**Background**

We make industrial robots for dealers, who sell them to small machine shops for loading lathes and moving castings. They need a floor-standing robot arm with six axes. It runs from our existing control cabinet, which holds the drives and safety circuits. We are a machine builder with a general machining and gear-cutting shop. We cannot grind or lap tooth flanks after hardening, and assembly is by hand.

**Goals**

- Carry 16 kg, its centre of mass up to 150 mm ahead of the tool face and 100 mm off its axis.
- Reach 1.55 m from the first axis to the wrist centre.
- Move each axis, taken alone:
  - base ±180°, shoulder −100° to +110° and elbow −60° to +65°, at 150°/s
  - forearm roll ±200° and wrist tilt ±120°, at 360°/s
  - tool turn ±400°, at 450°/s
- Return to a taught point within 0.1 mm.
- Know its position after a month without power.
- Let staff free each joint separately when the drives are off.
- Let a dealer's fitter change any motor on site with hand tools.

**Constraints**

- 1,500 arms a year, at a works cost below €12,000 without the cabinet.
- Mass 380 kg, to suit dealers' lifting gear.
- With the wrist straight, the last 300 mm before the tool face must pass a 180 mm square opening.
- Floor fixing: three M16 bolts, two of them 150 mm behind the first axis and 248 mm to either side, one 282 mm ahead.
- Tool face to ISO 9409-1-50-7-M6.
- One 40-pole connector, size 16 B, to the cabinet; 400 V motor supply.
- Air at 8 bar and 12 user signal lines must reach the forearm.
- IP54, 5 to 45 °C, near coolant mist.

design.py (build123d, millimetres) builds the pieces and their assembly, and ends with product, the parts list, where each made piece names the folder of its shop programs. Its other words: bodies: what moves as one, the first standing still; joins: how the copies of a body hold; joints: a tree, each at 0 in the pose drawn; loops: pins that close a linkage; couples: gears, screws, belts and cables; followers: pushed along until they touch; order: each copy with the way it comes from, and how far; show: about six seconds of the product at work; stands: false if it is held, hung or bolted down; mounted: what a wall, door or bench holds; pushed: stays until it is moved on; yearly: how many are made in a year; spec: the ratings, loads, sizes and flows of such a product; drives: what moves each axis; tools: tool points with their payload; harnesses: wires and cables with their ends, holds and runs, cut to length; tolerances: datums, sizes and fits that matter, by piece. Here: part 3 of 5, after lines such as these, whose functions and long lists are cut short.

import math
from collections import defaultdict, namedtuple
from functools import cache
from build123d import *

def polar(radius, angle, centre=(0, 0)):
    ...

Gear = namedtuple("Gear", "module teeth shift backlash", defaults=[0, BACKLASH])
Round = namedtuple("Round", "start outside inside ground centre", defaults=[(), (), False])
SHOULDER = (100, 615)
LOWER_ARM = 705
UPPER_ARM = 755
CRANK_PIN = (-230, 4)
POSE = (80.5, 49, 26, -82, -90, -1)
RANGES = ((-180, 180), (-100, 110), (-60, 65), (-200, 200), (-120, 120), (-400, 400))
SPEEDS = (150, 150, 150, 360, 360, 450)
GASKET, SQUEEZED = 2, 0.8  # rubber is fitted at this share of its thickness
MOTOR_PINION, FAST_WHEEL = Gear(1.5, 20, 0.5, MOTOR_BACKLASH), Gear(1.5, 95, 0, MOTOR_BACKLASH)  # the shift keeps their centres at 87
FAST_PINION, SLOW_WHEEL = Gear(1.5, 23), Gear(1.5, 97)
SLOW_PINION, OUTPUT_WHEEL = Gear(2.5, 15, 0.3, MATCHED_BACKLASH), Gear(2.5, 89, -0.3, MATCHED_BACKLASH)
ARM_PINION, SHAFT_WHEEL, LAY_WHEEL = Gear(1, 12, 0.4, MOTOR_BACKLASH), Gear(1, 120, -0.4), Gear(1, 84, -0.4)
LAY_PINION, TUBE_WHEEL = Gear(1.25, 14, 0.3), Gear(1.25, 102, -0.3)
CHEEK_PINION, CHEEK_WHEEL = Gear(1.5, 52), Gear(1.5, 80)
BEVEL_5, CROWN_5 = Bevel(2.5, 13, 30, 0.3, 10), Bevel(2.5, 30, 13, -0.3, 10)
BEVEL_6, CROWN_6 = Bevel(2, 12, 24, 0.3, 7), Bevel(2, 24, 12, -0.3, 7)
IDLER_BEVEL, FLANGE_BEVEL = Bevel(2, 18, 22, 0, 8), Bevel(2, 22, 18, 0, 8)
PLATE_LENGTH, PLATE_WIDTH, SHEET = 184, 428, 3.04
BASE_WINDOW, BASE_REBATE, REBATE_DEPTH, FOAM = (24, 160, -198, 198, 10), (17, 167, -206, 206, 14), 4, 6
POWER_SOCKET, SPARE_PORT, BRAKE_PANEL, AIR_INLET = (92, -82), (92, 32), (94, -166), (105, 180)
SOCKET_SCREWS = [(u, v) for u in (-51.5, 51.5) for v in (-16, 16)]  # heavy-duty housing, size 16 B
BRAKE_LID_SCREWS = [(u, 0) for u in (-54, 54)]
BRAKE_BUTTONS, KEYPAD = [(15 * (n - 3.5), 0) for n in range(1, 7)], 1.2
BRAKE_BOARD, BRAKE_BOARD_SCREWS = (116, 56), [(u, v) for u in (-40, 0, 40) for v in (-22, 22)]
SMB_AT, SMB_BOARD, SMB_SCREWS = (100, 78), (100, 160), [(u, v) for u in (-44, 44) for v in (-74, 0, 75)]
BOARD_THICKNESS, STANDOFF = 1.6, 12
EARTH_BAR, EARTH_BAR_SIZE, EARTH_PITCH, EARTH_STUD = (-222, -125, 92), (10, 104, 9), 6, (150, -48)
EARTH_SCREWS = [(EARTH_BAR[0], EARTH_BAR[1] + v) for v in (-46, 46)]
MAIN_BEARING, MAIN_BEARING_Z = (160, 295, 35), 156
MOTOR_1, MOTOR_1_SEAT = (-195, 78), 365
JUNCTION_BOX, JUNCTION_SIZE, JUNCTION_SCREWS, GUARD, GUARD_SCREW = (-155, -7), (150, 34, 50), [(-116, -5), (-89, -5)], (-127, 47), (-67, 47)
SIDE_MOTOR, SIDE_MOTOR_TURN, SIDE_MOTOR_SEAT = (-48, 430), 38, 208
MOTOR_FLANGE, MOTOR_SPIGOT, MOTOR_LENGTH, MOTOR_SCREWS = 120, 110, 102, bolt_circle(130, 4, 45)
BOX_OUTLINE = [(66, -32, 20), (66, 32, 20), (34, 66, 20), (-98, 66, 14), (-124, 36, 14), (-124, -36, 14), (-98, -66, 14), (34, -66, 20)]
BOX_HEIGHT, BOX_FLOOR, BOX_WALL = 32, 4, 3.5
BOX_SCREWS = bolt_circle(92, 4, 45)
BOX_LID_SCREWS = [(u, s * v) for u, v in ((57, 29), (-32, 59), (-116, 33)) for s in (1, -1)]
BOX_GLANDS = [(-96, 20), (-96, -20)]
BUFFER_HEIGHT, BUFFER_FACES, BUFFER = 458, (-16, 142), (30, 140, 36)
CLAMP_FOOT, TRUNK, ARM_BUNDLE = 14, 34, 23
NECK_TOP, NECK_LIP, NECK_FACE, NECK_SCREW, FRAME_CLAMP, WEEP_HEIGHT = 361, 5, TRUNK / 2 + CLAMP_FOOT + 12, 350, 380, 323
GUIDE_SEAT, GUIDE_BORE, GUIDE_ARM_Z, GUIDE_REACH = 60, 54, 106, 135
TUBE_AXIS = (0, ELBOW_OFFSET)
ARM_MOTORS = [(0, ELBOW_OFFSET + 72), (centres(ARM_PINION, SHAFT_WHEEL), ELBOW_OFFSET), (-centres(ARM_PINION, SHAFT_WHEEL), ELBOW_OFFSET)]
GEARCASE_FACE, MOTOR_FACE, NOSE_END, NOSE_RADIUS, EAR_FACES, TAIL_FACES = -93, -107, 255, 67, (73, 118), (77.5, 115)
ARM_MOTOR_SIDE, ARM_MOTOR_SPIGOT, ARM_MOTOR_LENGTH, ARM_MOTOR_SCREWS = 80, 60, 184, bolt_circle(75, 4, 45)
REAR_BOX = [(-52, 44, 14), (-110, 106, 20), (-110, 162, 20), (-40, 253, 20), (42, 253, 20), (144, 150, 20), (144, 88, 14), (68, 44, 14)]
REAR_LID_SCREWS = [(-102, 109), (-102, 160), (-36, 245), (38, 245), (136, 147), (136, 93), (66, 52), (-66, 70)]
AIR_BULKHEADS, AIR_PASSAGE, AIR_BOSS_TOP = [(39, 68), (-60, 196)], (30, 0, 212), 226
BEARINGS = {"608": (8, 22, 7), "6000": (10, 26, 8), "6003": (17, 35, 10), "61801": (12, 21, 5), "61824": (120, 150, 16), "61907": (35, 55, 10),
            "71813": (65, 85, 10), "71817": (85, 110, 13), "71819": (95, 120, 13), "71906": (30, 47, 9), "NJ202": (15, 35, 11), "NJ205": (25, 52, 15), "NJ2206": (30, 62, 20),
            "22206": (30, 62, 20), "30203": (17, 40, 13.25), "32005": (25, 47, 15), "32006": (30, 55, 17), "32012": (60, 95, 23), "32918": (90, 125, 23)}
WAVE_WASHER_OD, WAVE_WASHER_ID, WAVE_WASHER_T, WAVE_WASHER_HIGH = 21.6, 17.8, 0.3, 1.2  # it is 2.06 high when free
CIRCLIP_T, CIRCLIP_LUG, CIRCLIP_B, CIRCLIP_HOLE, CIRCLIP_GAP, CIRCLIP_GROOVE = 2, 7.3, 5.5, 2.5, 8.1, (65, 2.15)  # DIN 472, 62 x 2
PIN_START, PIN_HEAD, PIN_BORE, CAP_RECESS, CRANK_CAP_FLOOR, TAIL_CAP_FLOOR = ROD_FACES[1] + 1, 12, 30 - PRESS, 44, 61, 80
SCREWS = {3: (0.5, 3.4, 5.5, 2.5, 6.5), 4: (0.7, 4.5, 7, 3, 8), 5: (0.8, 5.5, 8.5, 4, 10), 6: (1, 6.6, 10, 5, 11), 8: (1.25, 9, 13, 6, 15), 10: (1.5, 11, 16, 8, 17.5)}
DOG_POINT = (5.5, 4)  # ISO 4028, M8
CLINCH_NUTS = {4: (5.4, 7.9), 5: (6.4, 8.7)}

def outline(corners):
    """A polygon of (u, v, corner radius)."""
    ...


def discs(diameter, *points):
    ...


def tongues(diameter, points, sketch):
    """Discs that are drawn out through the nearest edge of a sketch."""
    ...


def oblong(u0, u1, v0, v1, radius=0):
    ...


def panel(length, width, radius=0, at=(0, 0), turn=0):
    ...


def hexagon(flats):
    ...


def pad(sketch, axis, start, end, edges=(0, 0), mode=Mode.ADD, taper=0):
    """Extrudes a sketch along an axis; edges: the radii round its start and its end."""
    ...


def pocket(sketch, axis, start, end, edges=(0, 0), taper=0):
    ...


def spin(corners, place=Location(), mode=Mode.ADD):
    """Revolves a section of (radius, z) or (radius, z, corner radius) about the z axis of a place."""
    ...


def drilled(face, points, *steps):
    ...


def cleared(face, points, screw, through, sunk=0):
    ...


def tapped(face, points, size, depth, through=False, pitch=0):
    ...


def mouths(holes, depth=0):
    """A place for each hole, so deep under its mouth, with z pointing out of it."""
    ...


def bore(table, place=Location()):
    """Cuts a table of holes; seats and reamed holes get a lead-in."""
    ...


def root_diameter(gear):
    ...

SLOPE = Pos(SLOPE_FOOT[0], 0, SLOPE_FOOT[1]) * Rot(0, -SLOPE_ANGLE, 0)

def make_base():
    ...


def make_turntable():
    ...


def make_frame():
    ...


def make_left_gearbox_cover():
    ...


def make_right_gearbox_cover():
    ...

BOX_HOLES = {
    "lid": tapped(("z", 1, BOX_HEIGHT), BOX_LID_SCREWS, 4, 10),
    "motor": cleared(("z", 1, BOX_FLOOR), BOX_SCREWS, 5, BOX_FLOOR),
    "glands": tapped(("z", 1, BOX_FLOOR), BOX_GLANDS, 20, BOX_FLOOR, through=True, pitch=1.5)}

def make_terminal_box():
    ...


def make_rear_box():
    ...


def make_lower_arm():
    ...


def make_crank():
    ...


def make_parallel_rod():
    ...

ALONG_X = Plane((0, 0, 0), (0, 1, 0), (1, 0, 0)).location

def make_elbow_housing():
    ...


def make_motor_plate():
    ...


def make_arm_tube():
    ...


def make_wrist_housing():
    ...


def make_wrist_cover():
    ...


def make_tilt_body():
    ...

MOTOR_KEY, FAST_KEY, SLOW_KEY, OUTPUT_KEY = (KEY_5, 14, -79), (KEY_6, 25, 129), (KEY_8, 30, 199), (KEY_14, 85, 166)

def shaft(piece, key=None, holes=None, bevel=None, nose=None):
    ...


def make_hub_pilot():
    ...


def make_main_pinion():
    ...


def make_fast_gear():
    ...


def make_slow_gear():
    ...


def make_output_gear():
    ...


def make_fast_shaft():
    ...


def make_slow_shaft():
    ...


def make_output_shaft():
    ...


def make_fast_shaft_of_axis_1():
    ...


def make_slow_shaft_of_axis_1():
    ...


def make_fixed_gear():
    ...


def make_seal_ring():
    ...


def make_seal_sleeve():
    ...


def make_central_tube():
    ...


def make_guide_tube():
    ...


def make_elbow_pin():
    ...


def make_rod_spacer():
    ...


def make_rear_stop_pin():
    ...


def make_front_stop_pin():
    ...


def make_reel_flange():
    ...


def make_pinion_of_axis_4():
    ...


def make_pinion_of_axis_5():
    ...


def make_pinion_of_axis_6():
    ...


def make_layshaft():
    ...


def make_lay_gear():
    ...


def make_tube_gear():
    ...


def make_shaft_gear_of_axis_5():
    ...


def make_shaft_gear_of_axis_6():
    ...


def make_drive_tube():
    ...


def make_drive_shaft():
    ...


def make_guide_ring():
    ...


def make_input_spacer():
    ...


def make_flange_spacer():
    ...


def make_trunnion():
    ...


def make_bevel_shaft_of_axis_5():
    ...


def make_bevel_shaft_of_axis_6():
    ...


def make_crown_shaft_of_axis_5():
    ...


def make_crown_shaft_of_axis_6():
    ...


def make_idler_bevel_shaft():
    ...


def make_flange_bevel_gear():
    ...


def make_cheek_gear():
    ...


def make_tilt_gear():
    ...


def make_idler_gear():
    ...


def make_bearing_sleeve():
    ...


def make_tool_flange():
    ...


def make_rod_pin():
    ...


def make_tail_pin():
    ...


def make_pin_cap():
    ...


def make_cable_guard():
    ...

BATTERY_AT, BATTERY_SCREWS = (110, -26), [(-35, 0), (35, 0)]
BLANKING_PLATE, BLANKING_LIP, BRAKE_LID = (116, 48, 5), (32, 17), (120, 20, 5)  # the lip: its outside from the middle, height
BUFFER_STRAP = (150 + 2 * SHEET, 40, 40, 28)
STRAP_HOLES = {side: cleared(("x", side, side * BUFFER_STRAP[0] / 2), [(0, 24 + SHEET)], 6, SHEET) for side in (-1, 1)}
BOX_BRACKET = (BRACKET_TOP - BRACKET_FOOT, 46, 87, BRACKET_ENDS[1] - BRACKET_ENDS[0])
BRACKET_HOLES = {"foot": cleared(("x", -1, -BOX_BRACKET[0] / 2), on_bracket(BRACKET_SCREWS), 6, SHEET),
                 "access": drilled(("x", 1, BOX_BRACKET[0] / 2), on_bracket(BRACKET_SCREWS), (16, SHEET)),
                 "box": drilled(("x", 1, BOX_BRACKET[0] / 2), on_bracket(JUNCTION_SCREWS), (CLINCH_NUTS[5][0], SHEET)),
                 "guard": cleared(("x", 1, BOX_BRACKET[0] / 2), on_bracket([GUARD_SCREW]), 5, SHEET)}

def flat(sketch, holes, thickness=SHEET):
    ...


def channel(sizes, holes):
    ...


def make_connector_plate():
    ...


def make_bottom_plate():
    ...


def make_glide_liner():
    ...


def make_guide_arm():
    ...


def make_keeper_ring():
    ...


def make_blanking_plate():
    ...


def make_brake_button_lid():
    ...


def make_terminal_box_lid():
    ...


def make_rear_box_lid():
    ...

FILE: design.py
def rim_gasket(corners, lid_screws):
    rim = outline(corners)
    return rim - (Face(rim.wire().offset_2d(-BOX_WALL)) - tongues(11, lid_screws, rim)) - discs(SCREWS[4][1], *lid_screws)


def make_terminal_box_gasket():
    return flat(rim_gasket(BOX_OUTLINE, BOX_LID_SCREWS), {}, GASKET)


def make_rear_box_gasket():
    return flat(rim_gasket(REAR_BOX, REAR_LID_SCREWS), {}, GASKET)


def make_connector_plate_gasket():
    return flat(Face(oblong(*BASE_REBATE).wire().offset_2d(-0.5)) - oblong(*BASE_WINDOW), {}, FOAM)


def make_brake_keypad():
    with BuildPart() as keypad:
        pad(panel(*BRAKE_LID) - discs(SCREWS[4][1], *BRAKE_LID_SCREWS), "z", 0, KEYPAD)
        pad(panel(98, 18, 3) - panel(96, 16, 2), "z", KEYPAD, KEYPAD / SQUEEZED)
        for at in BRAKE_BUTTONS:
            pad(discs(6.5, at), "z", KEYPAD, KEYPAD + SHEET, (0, 1), taper=2)
            pad(discs(4.5, at), "z", 0, -1.5, taper=2)
    return keypad.part


def make_buffer_strap():
    return channel(BUFFER_STRAP, STRAP_HOLES)


def make_box_bracket():
    return channel(BOX_BRACKET, BRACKET_HOLES)


def buffer_section():
    wide, _, high = BUFFER
    return outline([(-wide / 2, 0, 0), (wide / 2, 0, 0), (wide / 2 - 2, high, 5), (2 - wide / 2, high, 5)])


def make_buffer():
    with BuildPart() as buffer:
        pad(buffer_section(), "z", -BUFFER[1] / 2, BUFFER[1] / 2)
    return buffer.part


def make_measurement_board():
    return flat(panel(*SMB_BOARD), {"screws": drilled(("z", 1, BOARD_THICKNESS), SMB_SCREWS, (3.2, BOARD_THICKNESS))}, BOARD_THICKNESS)


def make_brake_release_board():
    return flat(panel(*BRAKE_BOARD), {"screws": drilled(("z", 1, BOARD_THICKNESS), BRAKE_BOARD_SCREWS, (3.2, BOARD_THICKNESS))}, BOARD_THICKNESS)


# ---- Bought parts

def make_cap_screw(size, length):
    _, _, head, key, _ = SCREWS[size]
    with BuildPart() as screw:
        spin([(0, -length), (size / 2 - 0.5, -length), (size / 2, 0.5 - length), (size / 2, 0), (head / 2, 0), (head / 2, 0.9 * size), (head / 2 - 0.1 * size, size), (0, size)])
        pocket(hexagon(key), "z", 0.45 * size, size)
    return screw.part


def make_button_screw(size, length):
    with BuildPart() as screw:
        spin([(0, -length), (size / 2 - 0.5, -length), (size / 2, 0.5 - length), (size / 2, 0), (0.95 * size, 0), (0.95 * size, 0.08 * size), (0.86 * size, 0.22 * size), (0.42 * size, 0.55 * size), (0, 0.55 * size)])
        pocket(hexagon({3: 2, 4: 2.5, 5: 3, 6: 4, 8: 5}[size]), "z", 0.2 * size, size)
    return screw.part


def make_dog_screw():
    dog, long = DOG_POINT
    with BuildPart() as screw:
        spin([(0, -16), (dog / 2, -16), (dog / 2, long - 16), (3.4, long - 16), (4, long - 15.4), (4, -0.6), (3.4, 0), (0, 0)])
        pocket(hexagon(4), "z", -5, 0)
    return screw.part


def pull_thread(size, end):
    """ISO 8735: the thread by which a dowel is drawn out."""
    return {"pull": tapped(("z", 1, end), [(0, 0)], *{8: (5, 8), 10: (6, 10)}[size])}


def make_dowel(size, length, pulled=False):
    return shaft(Round(0, [(size, length)]), holes=pulled and pull_thread(size, length))


def make_washer(inside, outside, thickness):
    return flat(discs(outside) - discs(inside), {}, thickness)


def make_rubber_buffer():
    return make_ring([(0, -18), (4, -18), (4, 0), (15, 0), (15, 20, 3), (0, 20)])


def make_grommet():
    r = GUIDE_BORE / 2
    return make_ring([(TRUNK / 2, -NECK_LIP), (r, -NECK_LIP), (r, 0), (r + 3.5, 0), (r + 3.5, 2), (TRUNK / 2 + 5, 3), (TRUNK / 2 + 2, 10), (TRUNK / 2, 10)])


EARTH_WAYS = [EARTH_PITCH * (k - 5.5) for k in range(12)]


def make_earth_bar():
    wide, long, high = EARTH_BAR_SIZE
    with BuildPart() as bar:
        pad(panel(wide, long) - discs(SCREWS[5][1], *((0, y - EARTH_BAR[1]) for _, y in EARTH_SCREWS)), "z", 0, high)
        pad(discs(5, *((0, y) for y in EARTH_WAYS)), "z", high, high + 3)
        pocket(discs(3.5, *((y, high / 2) for y in EARTH_WAYS)), "x", -wide / 2, 1 - wide / 2)
    return bar.part


def make_clinch_nut(size):
    shank, body = CLINCH_NUTS[size]
    return make_ring([(size / 2, -0.9), (shank / 2, -0.9), (shank / 2, 0), (body / 2, 0), (body / 2, 2), (size / 2, 2)])


def make_nut(size, flats, height):
    return flat(hexagon(flats) - discs(size), {}, height)


def make_o_ring(inside, cord):
    with BuildPart() as ring:
        Torus((inside + cord) / 2, cord / 2)
    return ring.part


def make_wave_washer():
    wave = (WAVE_WASHER_HIGH - WAVE_WASHER_T) / 2
    rims = [Edge.make_spline([(*polar(d / 2, a), wave + polar(wave, 3 * a)[0]) for a in range(0, 360, 10)], periodic=True) for d in (WAVE_WASHER_ID, WAVE_WASHER_OD)]
    with BuildPart() as washer:
        extrude(Face.make_surface_from_curves(*rims), WAVE_WASHER_T, dir=(0, 0, 1))
    return washer.part


def make_circlip():
    outer = CIRCLIP_GROOVE[0] / 2
    reach, across = outer - CIRCLIP_LUG + CIRCLIP_HOLE, CIRCLIP_GAP / 2 + CIRCLIP_HOLE
    angle = math.asin(across / reach)
    with BuildPart() as ring:
        with BuildSketch() as blank:
            Circle(outer + CIRCLIP_B)
            with Locations((0, -0.2 * CIRCLIP_B)):
                Circle(outer - 0.8 * CIRCLIP_B, mode=Mode.SUBTRACT)
            with Locations(Rot(0, 0, math.degrees(angle)) * Pos(-CIRCLIP_GAP / 4, -outer)):
                Rectangle(2 * CIRCLIP_HOLE + CIRCLIP_GAP / 2, 2 * CIRCLIP_LUG)
            mirror(about=Plane.YZ)
            Circle(outer, mode=Mode.INTERSECT)
            Rectangle(CIRCLIP_GAP, 2 * outer, align=(Align.CENTER, Align.MAX), mode=Mode.SUBTRACT)
            fillet(blank.vertices(), 0.2 * CIRCLIP_B)
            with Locations(*[(side * across, -reach * math.cos(angle)) for side in (-1, 1)]):
                Circle(CIRCLIP_HOLE / 2, mode=Mode.SUBTRACT)
        extrude(amount=CIRCLIP_T)
    return ring.part


def make_key(key):
    with BuildPart() as part:
        pad(panel(key.width, key.length, key.width / 2 - 0.01), "x", 0, key.height)
    return part.part


def bearing_sections(code):
    """The sections of the outer ring, and of the inner ring with its rolling elements."""
    inside, outside, width = BEARINGS[code]
    r, h = inside / 2, (outside - inside) / 2
    if code.startswith("3"):
        outer = [(0.68, 0), (1, 0), (1, 0.78), (0.9, 0.78)]
        inner = [(0, 0), (0.22, 0), (0.24, 0.14), (0.708, 0.1), (0.9, 0.78), (0.45, 0.9), (0.45, 1), (0, 1)]
    elif code.startswith("N"):
        outer = [(0.72, 0), (0.72, 0.2), (0.82, 0.2), (0.82, 0.8), (0.72, 0.8), (0.72, 1), (0.95, 1), (1, 0.95), (1, 0.05), (0.95, 0)]
        inner = [(0, 0), (0.32, 0), (0.32, 0.202), (0.82, 0.202), (0.82, 0.798), (0.22, 0.798), (0.22, 1), (0, 1)]
    else:
        a = 0.4 if code.startswith("2") else min(0.32 * h / width, 0.38)
        race = [(0.72, 0.5 - 0.7 * a), (0.82, 0.5 - 0.35 * a), (0.82, 0.5 + 0.35 * a), (0.72, 0.5 + 0.7 * a)]
        outer = [(0.72, 0), *race, (0.72, 1), (1, 1), (1, 0)]
        inner = [(0, 0), (0.28, 0), (0.28, 0.5 - 0.7 * a), (0.5, 0.5 - a), *race, (0.5, 0.5 + a), (0.28, 0.5 + 0.7 * a), (0.28, 1), (0, 1)]
    return [(r + u * h, v * width) for u, v in outer], [(r + u * h - 0.02 * (u > 0.6), v * width) for u, v in inner]


# Taper roller bearing 30203, to its data sheet
TAPER_BORE = 17  # bore
TAPER_OD = 40  # outside diameter
TAPER_T = 13.25  # width in all, back to back
TAPER_B = 12  # width of the inner ring
TAPER_CW = 11  # width of the outer ring
TAPER_RI = 1  # inner ring: corner radius at the back, smallest
TAPER_RO = 1.0  # outer ring: corner radius at the back, smallest
TAPER_ROLLER = 5.4  # roller diameter, middle
TAPER_N = 14  # rollers
TAPER_ANGLE = 13.134  # outer raceway from the axis
TAPER_LEAN = 11.054  # roller axis from the shaft's axis
TAPER_APEX = -66.056  # height where the cones meet
TAPER_S = 74.325  # from there to the roller's middle


def make_taper_outer_ring():
    slope = math.tan(math.radians(TAPER_ANGLE))
    with BuildPart() as ring:
        Cylinder(TAPER_OD / 2, TAPER_CW, align=(Align.CENTER, Align.CENTER, Align.MIN))
        fillet(ring.edges().filter_by(GeomType.CIRCLE).sort_by(Axis.Z)[0], TAPER_RO)
        Cone(0.04 - TAPER_APEX * slope, 0.04 + (TAPER_CW - TAPER_APEX) * slope, TAPER_CW, align=(Align.CENTER, Align.CENTER, Align.MIN), mode=Mode.SUBTRACT)
    return ring.part


def make_taper_inner_ring():
    half = math.radians(TAPER_ANGLE - TAPER_LEAN)  # the roller's own taper
    slope = math.tan(math.radians(TAPER_LEAN) - half)
    long = 0.68 * TAPER_B
    low, high = TAPER_T - 0.87 * TAPER_B, TAPER_T - 0.19 * TAPER_B  # the raceway lies between two ribs
    r_low, r_high = (low - TAPER_APEX) * slope + 0.05, (high - TAPER_APEX) * slope + 0.05
    cage = (TAPER_BORE + TAPER_OD) / 4 + 0.2 * TAPER_ROLLER
    flare = 0.41 * TAPER_B * math.tan(math.radians(TAPER_LEAN))
    with BuildPart() as ring:
        with Locations((0, 0, (low + high) / 2)):
            Cone(cage - flare, cage + flare, 0.82 * TAPER_B)
            Cone(cage - flare - 0.12 * TAPER_ROLLER, cage + flare - 0.12 * TAPER_ROLLER, 0.82 * TAPER_B, mode=Mode.SUBTRACT)
        with Locations(*[Rot(0, 0, 360 * k / TAPER_N) * Pos(0, 0, TAPER_APEX) * Rot(0, TAPER_LEAN, 0) * Pos(0, 0, TAPER_S) for k in range(TAPER_N)]):
            Cone((TAPER_S - long / 2) * math.tan(half), (TAPER_S + long / 2) * math.tan(half), long)
        with BuildSketch(Plane.XZ):
            Polygon((TAPER_BORE / 2, TAPER_T - TAPER_B), (r_low + 0.12 * TAPER_ROLLER, TAPER_T - TAPER_B), (r_low + 0.12 * TAPER_ROLLER, low), (r_low, low), (r_high, high),
                    (r_high + 0.35 * TAPER_ROLLER, high), (r_high + 0.35 * TAPER_ROLLER, TAPER_T), (TAPER_BORE / 2, TAPER_T), align=None)
        revolve(axis=Axis.Z)
        fillet(ring.edges().filter_by(GeomType.CIRCLE).group_by(Axis.Z)[-1].sort_by(SortBy.RADIUS)[0], TAPER_RI)
    return ring.part


def make_ring(section):
    with BuildPart() as ring:
        spin(section)
    return ring.part


def make_bolted_ring(section, bolts):
    with BuildPart() as ring:
        spin(section)
        pocket(discs(11, *bolts), "z", 0, MAIN_BEARING[2])
    return ring.part


def make_lip_seal(inside, outside, width):
    section = [(0.15, 0), (1, 0), (1, 1), (0.75, 1), (0.75, 0.28), (0.3, 0.28), (0.3, 0.9), (0.15, 0.9), (0, 0.7), (0.15, 0.28)]
    return make_ring([(inside / 2 + u * (outside - inside) / 2, v * width) for u, v in section])


def make_end_cap(outside, width):
    r = outside / 2
    return make_ring([(0, 0), (r - 0.5, 0), (r, -0.5), (r, -width), (r - 2, -width), (r - 2, -2), (0, -2)])


def make_lock_nut(size, outside, width):
    with BuildPart() as nut:
        spin([(size / 2, 0), (outside / 2 - 3.5, 0), (outside / 2, 2), (outside / 2, width), (size / 2, width)])
        for angle in (0, 90, 180, 270):
            pocket(panel(5, 6, 0, polar(outside / 2, angle), angle), "z", 0, width)
    return nut.part


def make_oil_plug():
    with BuildPart() as plug:
        spin([(0, -12), (8, -12), (8, 0), (10.5, 0), (10.5, 3), (0, 3)])
        pocket(hexagon(8), "z", -4, 3)
    return plug.part


def make_taper_plug():
    with BuildPart() as plug:
        pad(discs(10), "z", -8, 0)
        pocket(hexagon(5), "z", -4, 0)
    return plug.part


def make_cable_gland(clamped):
    with BuildPart() as gland:
        pad(hexagon(22), "z", 0, 4)
        spin([(0, -4), (10, -4), (10, 6), (11, 6), (11, 15), (8.5, 19), (0, 19)])
        spin([(0, -4), (8, -4), (8, 8), (clamped / 2, 10), (clamped / 2, 19), (0, 19)], mode=Mode.SUBTRACT)
    return gland.part


def make_standoff():
    with BuildPart() as post:
        pad(hexagon(5.5), "z", 0, STANDOFF)
        pad(discs(3), "z", -3, 0)
        pocket(discs(3), "z", STANDOFF - 7, STANDOFF)
    return post.part


# The power and the resolver socket on a motor's back: y, width, height; their mouths face -x
MOTOR_SOCKETS, SOCKET_MOUTH, SOCKET_HEIGHT = ((9, 17, 13), (-10, 16, 10)), 3, 15


def motor_sockets(back):
    for y, wide, high in MOTOR_SOCKETS:
        pad(oblong(SOCKET_MOUTH, SOCKET_MOUTH + 12, y - wide / 2, y + wide / 2), "z", back, back + SOCKET_HEIGHT + high / 2)

def make_main_motor():
    with BuildPart() as motor:
        pad(panel(MOTOR_FLANGE, MOTOR_FLANGE, 12), "z", 0, 12, (0, 2))
        spin([(0, -66), (20, -66), (47, -50, 8), (47, -4), (MOTOR_SPIGOT / 2, -4), (MOTOR_SPIGOT / 2, 1), (57.5, 1), (57.5, 44), (55, 46), (55, 60), (0, 60)])
        pad(panel(108, 108) & discs(114), "z", 50, MOTOR_LENGTH)
        for angle in (0, 90, 180, 270):
            pocket(panel(6, 26, 0, polar(54, angle), angle), "z", 64, 90)
        spin([(0, -67), (12.53, -67), (12.53, -46), (42, -46), (42, -38), (33, -38), (33, 46), (48, 46), (48, 52), (12.53, 52), (12.53, 58), (44, 58), (44, 84), (27, 84), (27, 99), (0, 99)], mode=Mode.SUBTRACT)
        pocket(discs(9, *MOTOR_SCREWS), "z", 0, 12)
        pocket(discs(5, *BOX_SCREWS), "z", MOTOR_LENGTH - 10, MOTOR_LENGTH)
        motor_sockets(MOTOR_LENGTH)
    return motor.part


def make_main_motor_rotor():
    return shaft(Round(-88, [(14, -70), (25, -45.95), (32, -38), (64, 46), (32, 51.95), (25, 84), (16, 97)]), MOTOR_KEY)


def make_wrist_motor():
    with BuildPart() as motor:
        pad(panel(ARM_MOTOR_SIDE, ARM_MOTOR_SIDE, 30), "z", 0, ARM_MOTOR_LENGTH)
        pad(discs(ARM_MOTOR_SPIGOT), "z", -3, 0)
        for angle in (45, 135, 225, 315):
            pocket(panel(24, 10.5, 5, polar(44.3, angle), angle), "z", 10, ARM_MOTOR_LENGTH)
        spin([(0, -3), (8.03, -3), (8.03, 14), (28, 14), (28, 26), (19, 26), (19, 106), (28, 106), (28, 118), (8.03, 118), (8.03, 126), (28, 126), (28, 160), (19, 160), (19, 180), (0, 180)], mode=Mode.SUBTRACT)
        pocket(discs(5.5, *ARM_MOTOR_SCREWS), "z", 0, 10)
        pocket(discs(5, (32, 0), (-32, 0)), "z", ARM_MOTOR_LENGTH - 10, ARM_MOTOR_LENGTH)
        motor_sockets(ARM_MOTOR_LENGTH)
    return motor.part


def make_wrist_motor_rotor():
    return shaft(Round(-12, [(16, 14.05), (22, 26), (36, 106), (22, 117.95), (16, 160), (10, 178)], [(10, 8), (0, 178)]))


def make_power_socket():
    with BuildPart() as housing:
        pad(panel(113, 43, 4), "z", 0, 4)
        pad(panel(93, 43, 4), "z", 0, 27)
        pad(panel(84, 34), "z", -10, 0)
        for side in (1, -1):
            pad(outline([(-40, 10, 3), (40, 10, 3), (40, 36, 3), (32, 36, 3), (28, 19, 3), (-28, 19, 3), (-32, 36, 3), (-40, 36, 3)]), "y", side * 22, side * 25)
            pad(discs(8, (-34, 15), (34, 15)), "y", side * 21, side * 27)
        pocket(discs(4.5, *SOCKET_SCREWS), "z", 0, 4)
    return housing.part


PLUG_OUTLET = (-82, 0, 50)


def make_power_plug():
    with BuildPart() as hood:
        pad(outline([(-46.5, 27, 0), (46.5, 27, 0), (46.5, 52, 6), (38, 70, 4), (-46.5, 70, 4)]), "y", -21.5, 21.5, (2, 2))
        for z in (44, 50, 56):
            pad(oblong(-38, 34, z, z + 2), "y", -22.3, 22.3)
        pad(discs(34, PLUG_OUTLET[1:]), "x", -46, -62)
        pad(Pos(*PLUG_OUTLET[1:]) * hexagon(34), "x", -62, -74)
        pad(discs(28, PLUG_OUTLET[1:]), "x", -74, PLUG_OUTLET[0], (0, 2))
    return hood.part


AIR_OUTLET = (-52, 0, 64)


def make_air_elbow():
    with BuildPart() as elbow:
        pad(discs(16), "z", -14, 50)
        pad(hexagon(22), "z", 0, 8)
        pad(hexagon(20), "z", 22, 32)
        pad(discs(25), "z", 42, 76, (2, 9))
        pad(discs(24, AIR_OUTLET[1:]), "x", 0, -26)
        pad(Pos(*AIR_OUTLET[1:]) * hexagon(22), "x", -30, -38)
        pad(discs(17, AIR_OUTLET[1:]), "x", -20, AIR_OUTLET[0])
        pocket(discs(6), "z", -14, 68)
        pocket(discs(8, AIR_OUTLET[1:]), "x", 0, AIR_OUTLET[0])
    return elbow.part


def make_battery():
    with BuildPart() as pack:
        pad(panel(80, 30, 4) - discs(3.4, *BATTERY_SCREWS), "z", 0, 3)
        pad(panel(56, 30, 4), "z", 3, 19, (0, 3))
    return pack.part


def make_air_nipple():
    with BuildPart() as nipple:
        pad(discs(10), "z", -7, 18)
        pad(hexagon(14), "z", 0, 7)
        pocket(discs(6), "z", -7, 18)
    return nipple.part


BULKHEAD_PORT = (9, 0, -31)


def make_air_bulkhead():
    with BuildPart() as bulkhead:
        pad(hexagon(22), "z", 0, 4)
        spin([(0, -37), (9, -37), (9, -4), (10, -4), (10, 1), (7, 1), (7, 19), (0, 19)])
        pocket(discs(6), "z", -35, 19)
        pocket(discs(5.8, BULKHEAD_PORT[1:]), "x", 0, 10)
    return bulkhead.part


def make_harness_clamp(bundle):
    """A ring along z, with a tapped boss toward +x."""
    foot = bundle / 2 + CLAMP_FOOT
    with BuildPart() as clamp:
        pad(discs(bundle + 7) + panel(5, bundle + 22), "z", -8, 8)
        pad(hexagon(11), "x", 0, foot)
        pocket(discs(bundle), "z", -8, 8)
        pocket(discs(6), "x", foot - 10, foot)
    return clamp.part


def make_user_socket():
    with BuildPart() as socket:
        spin([(0, -4), (10, -4), (10, 20), (12, 20), (12, 44), (0, 44)])
        pad(hexagon(22), "z", 0, 4)
    return socket.part


def make_junction_box():
    (x, y), (length, width, high) = JUNCTION_BOX, JUNCTION_SIZE
    with BuildPart() as box:
        pad(panel(length, width, 4, (x, y)), "z", 0, high, (0, 2))
        pocket(panel(length + 2, width + 2, 0, (x, y)) - panel(length - 1, width - 1, 4, (x, y)), "z", high - 10, high - 9)
        pocket(panel(46, 24, 4, (x + 46, y)), "z", high - 2, high)
        pad(Pos(x - 56, y + 4) * hexagon(14), "z", high, high + 6)
        pocket(discs(8, (x - 11, 31)), "y", y + width / 2 - 2, y + width / 2)
        bore({"wells": cleared(("z", 1, high), JUNCTION_SCREWS, 5, high, high - 11)})
    return box.part


VALVE_INLET, VALVE_OUTLET = (-80, 0, 44), (76, 0, 30)


def make_valve_block():
    with BuildPart() as block:
        pad(panel(140, 56, 3), "z", 0, 8)
        pad(panel(74, 54, 2), "z", 8, 34)
        for y in (-17, 17):
            pad(panel(120, 18, 2, (0, y)), "z", 34, 62, (0, 2))
            for x in (-42, 42):
                pad(panel(28, 18, 3, (x, y)), "z", 62, 88, (0, 3))
        for x, _, z in (VALVE_INLET, VALVE_OUTLET):
            pad(panel(12, 24, 2, (math.copysign(62, x), 0)), "z", 8, z + 10)
            pad(discs(14, (0, z)), "x", math.copysign(62, x), x)
        pocket(discs(6.6, (-45, 0), (45, 0)), "z", 0, 8)
    return block.part



BASE = Location()
FRAME = Rot(0, 0, POSE[0])
ARM = FRAME * Pos(SHOULDER[0], 0, SHOULDER[1]) * Rot(0, POSE[1], 0)
CRANK = ARM * Rot(0, POSE[2], 0)
ROD = CRANK * Pos(CRANK_PIN[0], 0, CRANK_PIN[1]) * Rot(0, -POSE[2], 0)
UPPER = ARM * Pos(0, 0, LOWER_ARM) * Rot(0, POSE[2], 0)
TUBE = UPPER * Pos(0, *TUBE_AXIS) * Rot(POSE[3], 0, 0)
WRIST = TUBE * Pos(UPPER_ARM, 0, 0)
TILT = WRIST * Rot(0, POSE[4], 0)
FLANGE = TILT * Rot(POSE[5], 0, 0) * ALONG_X
OVER = Rot(180, 0, 0)


def up(z):
    return Pos(0, 0, z)


def sideways(side, point=(0, 0)):
    """A line across the robot through (x, z), with its own z toward that side."""
    return Plane((point[0], 0, point[1]), (1, 0, 0), (0, side, 0)).location


def spot(place, *point):
    return [round(v, 4) for v in (place * Pos(*point or (0, 0, 0))).position]


def way(place, *vector):
    return [round(v, 7) for v in (place * Pos(*vector or (0, 0, 1))).position - place.position]


MAIN_MOTOR_SEATS = [FRAME * Pos(*MOTOR_1, MOTOR_1_SEAT), *(FRAME * sideways(s, SIDE_MOTOR) * up(SIDE_MOTOR_SEAT) * Rot(0, 0, -s * SIDE_MOTOR_TURN) for s in (1, -1))]
ARM_MOTOR_SEATS = [UPPER * Plane((MOTOR_FACE, *at), (0, 0, 1), (-1, 0, 0)).location for at in ARM_MOTORS]
REAR_BOX_SEAT = UPPER * Plane((MOTOR_FACE - ARM_MOTOR_LENGTH, 0, 0), (0, -1, 0), (-1, 0, 0)).location
BULKHEAD_SEATS = [REAR_BOX_SEAT * Plane(a, Vector(b) - Vector(a), (0, 0, -1)).location for a, b in (AIR_BULKHEADS, AIR_BULKHEADS[::-1])]
SOCKET_SEAT = SLOPE * Pos(*POWER_SOCKET, SHEET)
AIR_SEAT = SLOPE * Pos(*AIR_INLET, SHEET) * Rot(0, 0, 38)
EARTH_SEAT = Pos(*EARTH_BAR) * OVER
STUD_SEAT = SLOPE * Pos(*EARTH_STUD) * OVER
BATTERY_SEAT = SLOPE * Pos(*BATTERY_AT) * OVER
VALVE_SEAT = TUBE * Pos(430, 0, 58)

# ---- The list of pieces, their copies, joins, joints and order

ORANGE = "#ee7a3f paint"
GEAR_STEEL, WHEEL_STEEL = ("case-hardening steel 16MnCr5", "ground steel"), ("alloy steel 42CrMo4", "ground steel")
MADE = {
    "Base": (make_base, "ductile iron", ORANGE),
    "Turntable": (make_turntable, "cast iron", ORANGE),
    "Frame": (make_frame, "cast iron", ORANGE),
    "Left gearbox cover": (make_left_gearbox_cover, "cast iron", ORANGE),
    "Right gearbox cover": (make_right_gearbox_cover, "cast iron", ORANGE),
    "Terminal box": (make_terminal_box, "aluminium A356", ORANGE),
    "Rear box": (make_rear_box, "aluminium A356", ORANGE),
    "Lower arm": (make_lower_arm, "ductile iron", ORANGE),
    "Crank": (make_crank, "cast iron", ORANGE),
    "Parallel rod": (make_parallel_rod, "ductile iron", ORANGE),
    "Elbow housing": (make_elbow_housing, "aluminium A356", ORANGE),
    "Motor plate": (make_motor_plate, "aluminium A356", ORANGE),
    "Arm tube": (make_arm_tube, "ductile iron", ORANGE),
    "Wrist housing": (make_wrist_housing, "aluminium A356", ORANGE),
    "Wrist cover": (make_wrist_cover, "aluminium A356", ORANGE),
    "Tilt body": (make_tilt_body, "cast iron", ORANGE),
    "Main pinion": (make_main_pinion, *GEAR_STEEL),
    "Fast gear": (make_fast_gear, *WHEEL_STEEL),
    "Slow gear": (make_slow_gear, *WHEEL_STEEL),
    "Output gear": (make_output_gear, *WHEEL_STEEL),
    "Fast shaft": (make_fast_shaft, *GEAR_STEEL),
    "Slow shaft": (make_slow_shaft, *GEAR_STEEL),
    "Output shaft": (make_output_shaft, "alloy steel 42CrMo4", "steel"),
    "Fast shaft of axis 1": (make_fast_shaft_of_axis_1, *GEAR_STEEL),
    "Slow shaft of axis 1": (make_slow_shaft_of_axis_1, *GEAR_STEEL),
    "Fixed gear": (make_fixed_gear, *WHEEL_STEEL),
    "Hub pilot": (make_hub_pilot, "steel C45", "ground steel"),
    "Seal ring": (make_seal_ring, "aluminium 6061-T6", "black paint"),
    "Seal sleeve": (make_seal_sleeve, *GEAR_STEEL),
    "Central tube": (make_central_tube, "steel C45", "ground steel"),
    "Guide tube": (make_guide_tube, "mild steel S235", "zinc steel"),
    "Guide arm": (make_guide_arm, "steel DC01", "zinc steel"),
    "Glide liner": (make_glide_liner, "acetal (POM)", "white plastic"),
    "Elbow pin": (make_elbow_pin, "alloy steel 42CrMo4", "steel"),
    "Rod pin": (make_rod_pin, "alloy steel 42CrMo4", ORANGE),
    "Tail pin": (make_tail_pin, "alloy steel 42CrMo4", ORANGE),
    "Pin cap": (make_pin_cap, "alloy steel 42CrMo4", ORANGE),
    "Rod spacer": (make_rod_spacer, "steel C45", "steel"),
    "Rear stop pin": (make_rear_stop_pin, "steel C45", ORANGE),
    "Front stop pin": (make_front_stop_pin, "alloy steel 42CrMo4", "zinc steel"),
    "Reel flange": (make_reel_flange, "aluminium 6061-T6", "white paint"),
    "Cable guard": (make_cable_guard, "aluminium 6061-T6", ORANGE),
    "Pinion of axis 4": (make_pinion_of_axis_4, *GEAR_STEEL),
    "Pinion of axis 5": (make_pinion_of_axis_5, *GEAR_STEEL),
    "Pinion of axis 6": (make_pinion_of_axis_6, *GEAR_STEEL),
    "Layshaft": (make_layshaft, *GEAR_STEEL),
    "Lay gear": (make_lay_gear, *WHEEL_STEEL),
    "Tube gear": (make_tube_gear, *WHEEL_STEEL),
    "Shaft gear of axis 5": (make_shaft_gear_of_axis_5, *WHEEL_STEEL),
    "Shaft gear of axis 6": (make_shaft_gear_of_axis_6, *WHEEL_STEEL),
    "Drive tube": (make_drive_tube, "steel C45", "steel"),
    "Drive shaft": (make_drive_shaft, "alloy steel 42CrMo4", "steel"),
    "Bevel shaft of axis 5": (make_bevel_shaft_of_axis_5, *GEAR_STEEL),
    "Bevel shaft of axis 6": (make_bevel_shaft_of_axis_6, *GEAR_STEEL),
    "Crown shaft of axis 5": (make_crown_shaft_of_axis_5, *GEAR_STEEL),
    "Crown shaft of axis 6": (make_crown_shaft_of_axis_6, *GEAR_STEEL),
    "Idler bevel shaft": (make_idler_bevel_shaft, *GEAR_STEEL),
    "Flange bevel gear": (make_flange_bevel_gear, *GEAR_STEEL),
    "Cheek gear": (make_cheek_gear, *WHEEL_STEEL),
    "Tilt gear": (make_tilt_gear, *WHEEL_STEEL),
    "Idler gear": (make_idler_gear, *WHEEL_STEEL),
    "Trunnion": (make_trunnion, "alloy steel 42CrMo4", "ground steel"),
    "Guide ring": (make_guide_ring, "acetal (POM)", "white plastic"),
    "Input spacer": (make_input_spacer, "steel C45", "steel"),
    "Flange spacer": (make_flange_spacer, "steel C45", "ground steel"),
    "Keeper ring": (make_keeper_ring, "steel DC01", "steel"),
    "Bottom plate": (make_bottom_plate, "aluminium 5052-H32", "aluminium"),
    "Bearing sleeve": (make_bearing_sleeve, "aluminium 6061-T6", "aluminium"),
    "Tool flange": (make_tool_flange, "alloy steel 42CrMo4", "steel"),
    "Connector plate": (make_connector_plate, "steel DC01", "#4a423e paint"),
    "Blanking plate": (make_blanking_plate, "steel DC01", "#4a423e paint"),
    "Brake button lid": (make_brake_button_lid, "steel DC01", "black paint"),
    "Terminal box lid": (make_terminal_box_lid, "aluminium 5052-H32", ORANGE),
    "Rear box lid": (make_rear_box_lid, "aluminium 5052-H32", ORANGE),
    "Buffer strap": (make_buffer_strap, "steel DC01", "#4a423e paint"),
    "Box bracket": (make_box_bracket, "steel DC01", ORANGE),
    "Buffer": (make_buffer, "TPU", "#c98a24 plastic"),
    "Terminal box gasket": (make_terminal_box_gasket, "rubber NBR", "black rubber"),
    "Rear box gasket": (make_rear_box_gasket, "rubber NBR", "black rubber"),
    "Connector plate gasket": (make_connector_plate_gasket, "foam", "black foam"),
    "Brake keypad": (make_brake_keypad, "silicone", "black rubber"),
    "Measurement board": (make_measurement_board, "FR4", "green"),
    "Brake release board": (make_brake_release_board, "FR4", "green"),
}
pieces = {name: {"folder": name.lower().replace(" ", "_"), "material": material, "finish": finish} for name, (_, material, finish) in MADE.items()}
makers = {name: entry[0] for name, entry in MADE.items()}
places, bodies = defaultdict(list), defaultdict(list, base=[])
joins, joints, couples, loops, drives, benches = [], [], [], [], [], [[]]
clamps, glands = {}, {}
Running = namedtuple("Running", "joint copy place teeth")


def thread(male, size, pitch, start, end):
    return {"male": male, "d": size, "pitch": pitch, "from": list(start), "to": list(end)}


def plan_threads(name, *tables, place=Location()):
    pieces[name].setdefault("threads", []).extend(
        thread(False, h.steps[0][0], h.pitch, spot(place * at), spot(place * at, 0, 0, -h.steps[0][1])) for table in tables for h in table.values() if h.kind == "tap" for at in mouths(h))


# Seats of these diameters take a bearing, a spigot, a pilot, a sleeve or a pin; they are finished with the boring head as far as that reaches
FINE_SEATS = {outside for _, outside, _ in BEARINGS.values()} | {30, 45, 60, 80, MOTOR_SPIGOT, PIN_BORE}


def is_fine(holes, step):
    depths = [0, *(depth for _, depth in holes.steps)]
    return "seat" in holes.kind and step[0] in FINE_SEATS and step[1] - depths[depths.index(step[1]) - 1] > 2


def bearing_seats(position, *tables):
    return [{"at": spot(mouths(h, depth - 2)[0]), "d": d, "size": "H7", "position": position, "ra": 1.6} for table in tables for h in table.values() for d, depth in h.steps if is_fine(h, (d, depth))]


def ground_fits(piece, nose=0):
    """Each journal is drawn at the middle of its fit."""
    return [{"at": [-d / 2, 0, end - nose - 1], "size": size, "position": 0.01, "ra": 0.4} for steps, size in ((piece.outside, "js6"), (piece.inside, "H6")) for d, end in steps if d in piece.ground]


def seat_depths(band, joint, *seats):
    """The joint face beside a dowel, and the floors of the bearing seats that count from it."""
    floors = [spot(mouths(h, depth)[0], 1 - d / 2, 0, 0) for h in seats for d, depth in h.steps if is_fine(h, (d, depth))]
    return [{"at": at, "place": band} for at in (spot(mouths(joint)[0], joint.steps[0][0] / 2 + 2, 0, 0), *floors)]


def shoulders(piece):
    """The faces of a shaft that its two bearings stand against."""
    steps = [(root_diameter(size) if isinstance(size, Gear) else size, end) for size, end in piece.outside]
    return [{"at": [-(a + b) / 4, 0, z], "place": 0.05} for (a, z), (b, _) in (steps[:2], steps[-2:])]


def buy(name, sold_as, maker, **data):
    pieces[name], makers[name] = {"bought": sold_as, **data}, maker
    return name


def fit(name, place, body, *pressed_to):
    """Adds a copy to a body and gives its name."""
    places[name].append(place)
    copy = f"{name}-{len(places[name])}"
    bodies[body].append(copy)
    joins.extend([copy, other, "press"] for other in pressed_to)
    return copy


def put(copies, place=None, *moves):
    """A step of the order; a move is a distance along the place's z, or a vector in it."""
    step = {"put": [copies] if isinstance(copies, str) else list(copies)}
    path = [way(place, *(move if isinstance(move, tuple) else (0, 0, move))) for move in moves]
    if len(path) == 1:
        travel = math.hypot(*path[0])
        step.update({"from": [v / travel for v in path[0]], "travel": round(travel)})
    elif path:
        step["path"] = path
    benches[-1].append(step)
    return copies


def begin(first):
    """Starts a sub-assembly on the bench."""
    benches.append([])
    return put(first)


def mount(name, place, *moves):
    """Ends the sub-assembly and puts it in."""
    steps = benches.pop()
    benches[-1].append({"group": name, "steps": steps})
    put("@" + name, place, *moves)


def screws(size, length, seats, body, *onward, button=False, finish="blackened steel"):
    kind, standard, maker = ("Button screw", "ISO7380", make_button_screw) if button else ("Cap screw", "ISO4762", make_cap_screw)
    name = buy(f"{kind} M{size}x{length}" + (", painted" if finish == ORANGE else ", thread lock" if size >= 6 else ""), f"{standard} M{size}x{length}", lambda: maker(size, length), finish=finish)
    return put([fit(name, at, body) for at in seats], seats[0], length + 2, *onward)


def seats_of(place, holes, depth=0):
    return [place * at for at in mouths(holes, depth)]


def dowels(size, length, seats, body, into, *moves, pulled=False):
    if pulled:
        name = buy(f"Pull dowel {size}x{length}", f"dowel pin with internal thread ISO 8735 {size} x {length}", lambda: make_dowel(size, length, True), material="steel", finish="ground steel")
        plan_threads(name, pull_thread(size, length))
    else:
        name = buy(f"Dowel {size}x{length}", f"ISO2338 {size}x{length}", lambda: make_dowel(size, length))
    return put([fit(name, at, body, into) for at in seats], seats[0], *moves or (length + 5,))


def key_in(keyed, place, body, *onward):
    key, diameter, z = keyed
    size = f"{key.width}x{key.height}x{key.length}"
    name = buy(f"Key {size}", f"parallel key DIN 6885 A {size}", lambda: make_key(key), material="steel C45", finish="steel")
    return put(fit(name, place * Pos(diameter / 2 - key.sink, 0, z), body), place, (key.height + 2, 0, 0), *onward)


def bearing(code, place, housing, journal, *moves):
    """housing and journal: (body, copy) that take the outer and the inner ring."""
    kind = {"N": "cylindrical roller", "2": "spherical roller", "3": "taper roller", "6": "deep groove ball", "7": "angular contact ball"}[code[0]]
    sold_as, rings = f"{kind} bearing {code}, " + " x ".join(map(str, BEARINGS[code])), []
    for ring, section, (body, copy) in zip(("outer", "inner"), bearing_sections(code), (housing, journal)):
        maker = {"outer": make_taper_outer_ring, "inner": make_taper_inner_ring}[ring] if code == "30203" else lambda section=section: make_ring(section)
        name = buy(f"Bearing {code} {ring} ring", sold_as, maker, material="bearing steel 100Cr6", finish="ground steel")
        rings.append(fit(name, place, body, copy))
    return put(rings, place, *moves)


def taper_pair(place, housing, journal):
    """Two taper roller bearings back to back in a housing, and between their cones the ring that is picked to preload them."""
    width = BEARINGS["30203"][2]
    bearing("30203", place * up(width) * OVER, housing, journal, 30)
    washers("Spacer ring", (17.1, 23, 2 + 2 * (width - TAPER_B)), [place * up(TAPER_B)], journal[0], 30)
    bearing("30203", place * up(width + 2), housing, journal, 30)


def washers(kind, sizes, seats, body, *moves):
    size, material = " x ".join(map(str, sizes)), {"Thrust washer": "bronze", "Sealing ring": "copper", "End washer": "hardened steel"}.get(kind, "steel")
    name = buy(f"{kind} {size.replace(' ', '')}", f"{material} {kind.lower()} {size}", lambda: make_washer(*sizes), material=material, finish=material.split()[-1])
    return put([fit(name, at, body) for at in seats], seats[0], *moves)


def clinch_nuts(size, place, holes, body, sheet):
    name = buy(f"Clinch nut M{size}", f"CLINCH M{size}", lambda: make_clinch_nut(size))
    seats = [at * OVER for at in seats_of(place, holes, SHEET)]
    return put([fit(name, at, body, sheet) for at in seats], seats[0], 10)


def o_ring(inside, cord, face, body, *tight_in):
    name = buy(f"O-ring {inside}x{cord}", f"ORING {inside}x{cord}", lambda: make_o_ring(inside, cord), material="rubber NBR", finish="black rubber")
    return put(fit(name, face * up(-SQUEEZED * cord / 2), body, *tight_in), face, 20)


def taper_plug(place, holes, body, drain=False):
    name = buy("Drain plug" if drain else "Taper plug", "taper screw plug DIN 906 M10 x 1" + ", magnetic" * drain, make_taper_plug, material="steel", finish=ORANGE,
               threads=[thread(True, 10, 1, (0, 0, 0), (0, 0, -8))])
    seats = seats_of(place, holes)
    return put([fit(name, at, body) for at in seats], seats[0], 20)


def lip_seal(sizes, place, housing, *moves):
    size = " x ".join(map(str, sizes))
    name = buy(f"Shaft seal {size.replace(' ', '')}", f"rotary shaft seal {size}, type A, FKM", lambda: make_lip_seal(*sizes), material="rubber FKM", finish="black rubber")
    return put(fit(name, place, *housing), place, *moves)


def end_cap(outside, place, housing):
    name = buy(f"End cap {outside}", f"rubber-coated steel end cap VK {outside} x 8", lambda: make_end_cap(outside, 8), material="rubber NBR", finish="black rubber", grams=round(outside ** 2 / 120))
    return put(fit(name, place, *housing), place, 30)


def lock_nut(code, size, pitch, outside, width, place, body):
    name = buy(f"Lock nut {code}", f"slotted lock nut {code}, M{size} x {pitch}, thread lock", lambda: make_lock_nut(size, outside, width), material="steel C45", finish="steel",
               threads=[thread(False, size, pitch, (0, 0, 0), (0, 0, width))])
    return put(fit(name, place, body), place, 40)


def gland(hold, clamped, place, body):
    name = buy(f"Cable gland for {clamped} mm", f"brass cable gland M20 x 1.5, closed on {clamped} mm", lambda: make_cable_gland(clamped), material="brass", finish=ORANGE,
               threads=[thread(True, 20, 1.5, (0, 0, 0), (0, 0, -4))])
    glands[hold] = put(fit(name, place, body), place, 12), place, body


def harness_clamp(hold, bundle, place, body, wall, *moves, finish=ORANGE):
    """A clamp on a wall, with its screw from the far side."""
    name = buy(f"Harness clamp {bundle}", f"rubber-lined cable clamp {bundle} mm with M6 boss", lambda: make_harness_clamp(bundle), material="steel", finish="zinc steel",
               threads=[thread(False, 6, 1, (bundle / 2 + CLAMP_FOOT, 0, 0), (bundle / 2 + CLAMP_FOOT - 10, 0, 0))])
    clamps[hold] = {"by": put(fit(name, place, body), place, *moves), "at": spot(place), "along": way(place)}
    screws(6, 5 * int((wall + 9) // 5), [place * ALONG_X * up(bundle / 2 + CLAMP_FOOT + wall)], body, button=True, finish=finish)


def hinge(name, on, moves, place, axis=None, **words):
    if axis:
        words["range"] = [end - POSE[axis - 1] for end in RANGES[axis - 1]]
    joints.append({"name": name, "type": "hinge", "on": on, "moves": moves, "at": spot(place), "axis": way(place), **words})


def meshing(driver, place, gear, name, body, on, z, sense=1):
    """Turns a gear about its z into mesh with a running one, and gives it a body, a hinge at z and a couple."""
    across = [(a.inverse() * b * up(10)).position for a, b in ((driver.place, place), (place, driver.place))]
    angles = [math.degrees(math.atan2(p.Y, p.X)) for p in across]
    tangents = [Vector(way(a, -p.Y, p.X, 0)) for a, p in zip((driver.place, place), across)]
    sign = math.copysign(1, tangents[0].dot(tangents[1]))
    place = place * Rot(0, 0, (angles[1] + sign * (180 - angles[0] * driver.teeth) / gear.teeth) % (360 / gear.teeth))
    copy = fit(name, place, body)
    hinge(body, on, body, place * up(z))
    along = Vector(next(j["axis"] for j in joints if j["name"] == driver.joint)).dot(Vector(way(driver.place)))
    couples.append({"follows": body, "drive": driver.joint, "ratio": sense * sign * round(along) * driver.teeth / gear.teeth, "between": [copy, driver.copy]})
    return Running(body, copy, place, gear.teeth)


def keyed_wheel(running, keyed, name, gear, z, move):
    """Starts a sub-assembly with a shaft, and presses a wheel onto its key."""
    begin(running.copy)
    key_in(keyed, running.place, running.joint)
    return Running(running.joint, put(fit(name, running.place * up(z), running.joint, running.copy), running.place, move), running.place, gear.teeth)


MAIN_RATIO = math.prod(b.teeth / a.teeth for a, b in ((MOTOR_PINION, FAST_WHEEL), (FAST_PINION, SLOW_WHEEL), (SLOW_PINION, OUTPUT_WHEEL)))
WRIST_RATIO = SHAFT_WHEEL.teeth / ARM_PINION.teeth * CHEEK_WHEEL.teeth / CHEEK_PINION.teeth
RATIOS = (MAIN_RATIO, MAIN_RATIO, MAIN_RATIO, LAY_WHEEL.teeth / ARM_PINION.teeth * TUBE_WHEEL.teeth / LAY_PINION.teeth,
          WRIST_RATIO * CROWN_5.teeth / BEVEL_5.teeth, WRIST_RATIO * CROWN_6.teeth / BEVEL_6.teeth * FLANGE_BEVEL.teeth / IDLER_BEVEL.teeth)
EFFICIENCY = 0.9
TORQUE_LIMITS = {6: (36, 75)}  # N m, rated and peak; the controller holds this axis to what its bevel teeth bear, which is what its brake gives
# name, as sold, rated and peak N m, screws in its back, length, and for stator, rotor, brake and resolver their shape and grams
MAIN_SERVO = ("Main motor", "AC servo motor 400 V 2 kW 4.6 A, 7.5 N m, 3000 rpm, with resolver, PTC thermistor and 24 V spring brake 12 N m", 7.5, 19, BOX_SCREWS, MOTOR_LENGTH,
              ((make_main_motor, 5200), (make_main_motor_rotor, 2300), (lambda: make_ring([(13, 58), (44, 58), (44, 83), (13, 83)]), 900), (lambda: make_ring([(8.5, 85), (27, 85), (27, 99), (8.5, 99)]), 150)))
WRIST_SERVO = ("Wrist motor", "AC servo motor 400 V 0.5 kW 1.4 A, 1.6 N m, 3300 rpm, with resolver, PTC thermistor and 24 V spring brake 2 N m", 1.6, 4, [(32, 0), (-32, 0)], ARM_MOTOR_LENGTH,
               ((make_wrist_motor, 2100), (make_wrist_motor_rotor, 750), (lambda: make_ring([(8.5, 126), (28, 126), (28, 158), (8.5, 158)]), 400), (lambda: make_ring([(5.5, 163), (19, 163), (19, 180), (5.5, 180)]), 90)))


def servo(axis, kind, seat_place, rotor, body):
    """Starts a sub-assembly with a motor, and lists its drive."""
    name, sold_as, rated, peak, back_screws, length, parts = kind
    names = [buy(name + part, sold_as, maker, grams=grams, material="steel", finish="steel") for part, (maker, grams) in zip(("", " rotor", " brake", " resolver"), parts)]
    pieces[name].update(finish=ORANGE, threads=[thread(False, 5, 0.8, (*p, length), (*p, length - 10)) for p in back_screws])
    copies = begin([fit(n, *((rotor.place, rotor.joint) if "rotor" in n else (seat_place, body))) for n in names])
    rated, peak = (min(round(torque * RATIOS[axis - 1] * EFFICIENCY), limit) for torque, limit in zip((rated, peak), TORQUE_LIMITS.get(axis, (math.inf, math.inf))))
    drives.append({"joint": f"axis {axis}", "by": copies[:2], "rated": rated, "peak": peak, "speed": SPEEDS[axis - 1], "brake": True,
                   **({"with": "axis 2" if axis == 3 else "axis 4"} if axis in (3, 5, 6) else {})})  # motor 6 turns with axis 5 as well
    joins.append([rotor.copy, copies[1], "press"])  # the motor's maker presses the pinion onto the bare rotor


def main_drive(axis, fast_wheel):
    """A main motor with its pinion and terminal box."""
    seat_place = MAIN_MOTOR_SEATS[axis - 1]
    pinion = meshing(fast_wheel, seat_place * up(-88), MOTOR_PINION, "Main pinion", f"rotor {axis}", "frame", 88)
    rotor = pinion._replace(place=pinion.place * up(88))
    o_ring(MOTOR_SPIGOT, 2, seat_place, "frame")
    servo(axis, MAIN_SERVO, seat_place, rotor, "frame")
    key_in(MOTOR_KEY, rotor.place, rotor.joint)
    put(pinion.copy, seat_place, -30)
    mount(f"motor {axis}", seat_place, 120)
    screws(8, 22, [seat_place * Pos(*p, 12) for p in MOTOR_SCREWS], "frame")
    box = seat_place * up(MOTOR_LENGTH)
    begin(fit("Terminal box", box, "frame"))
    for hold, clamped, at in zip((f"power {axis}", f"signal {axis}"), MAIN_CABLES, BOX_GLANDS):
        gland(hold, clamped, box * Pos(*at) * OVER, "frame")
    mount(f"terminal box {axis}", box, 60)
    screws(5, 12, seats_of(box, BOX_HOLES["motor"]), "frame")


MAIN_CABLES, ARM_CABLES = (10, 6), (8, 13, 8)  # power, resolver; user, power, resolvers
IN_FRAME = ("frame", "Frame-1")
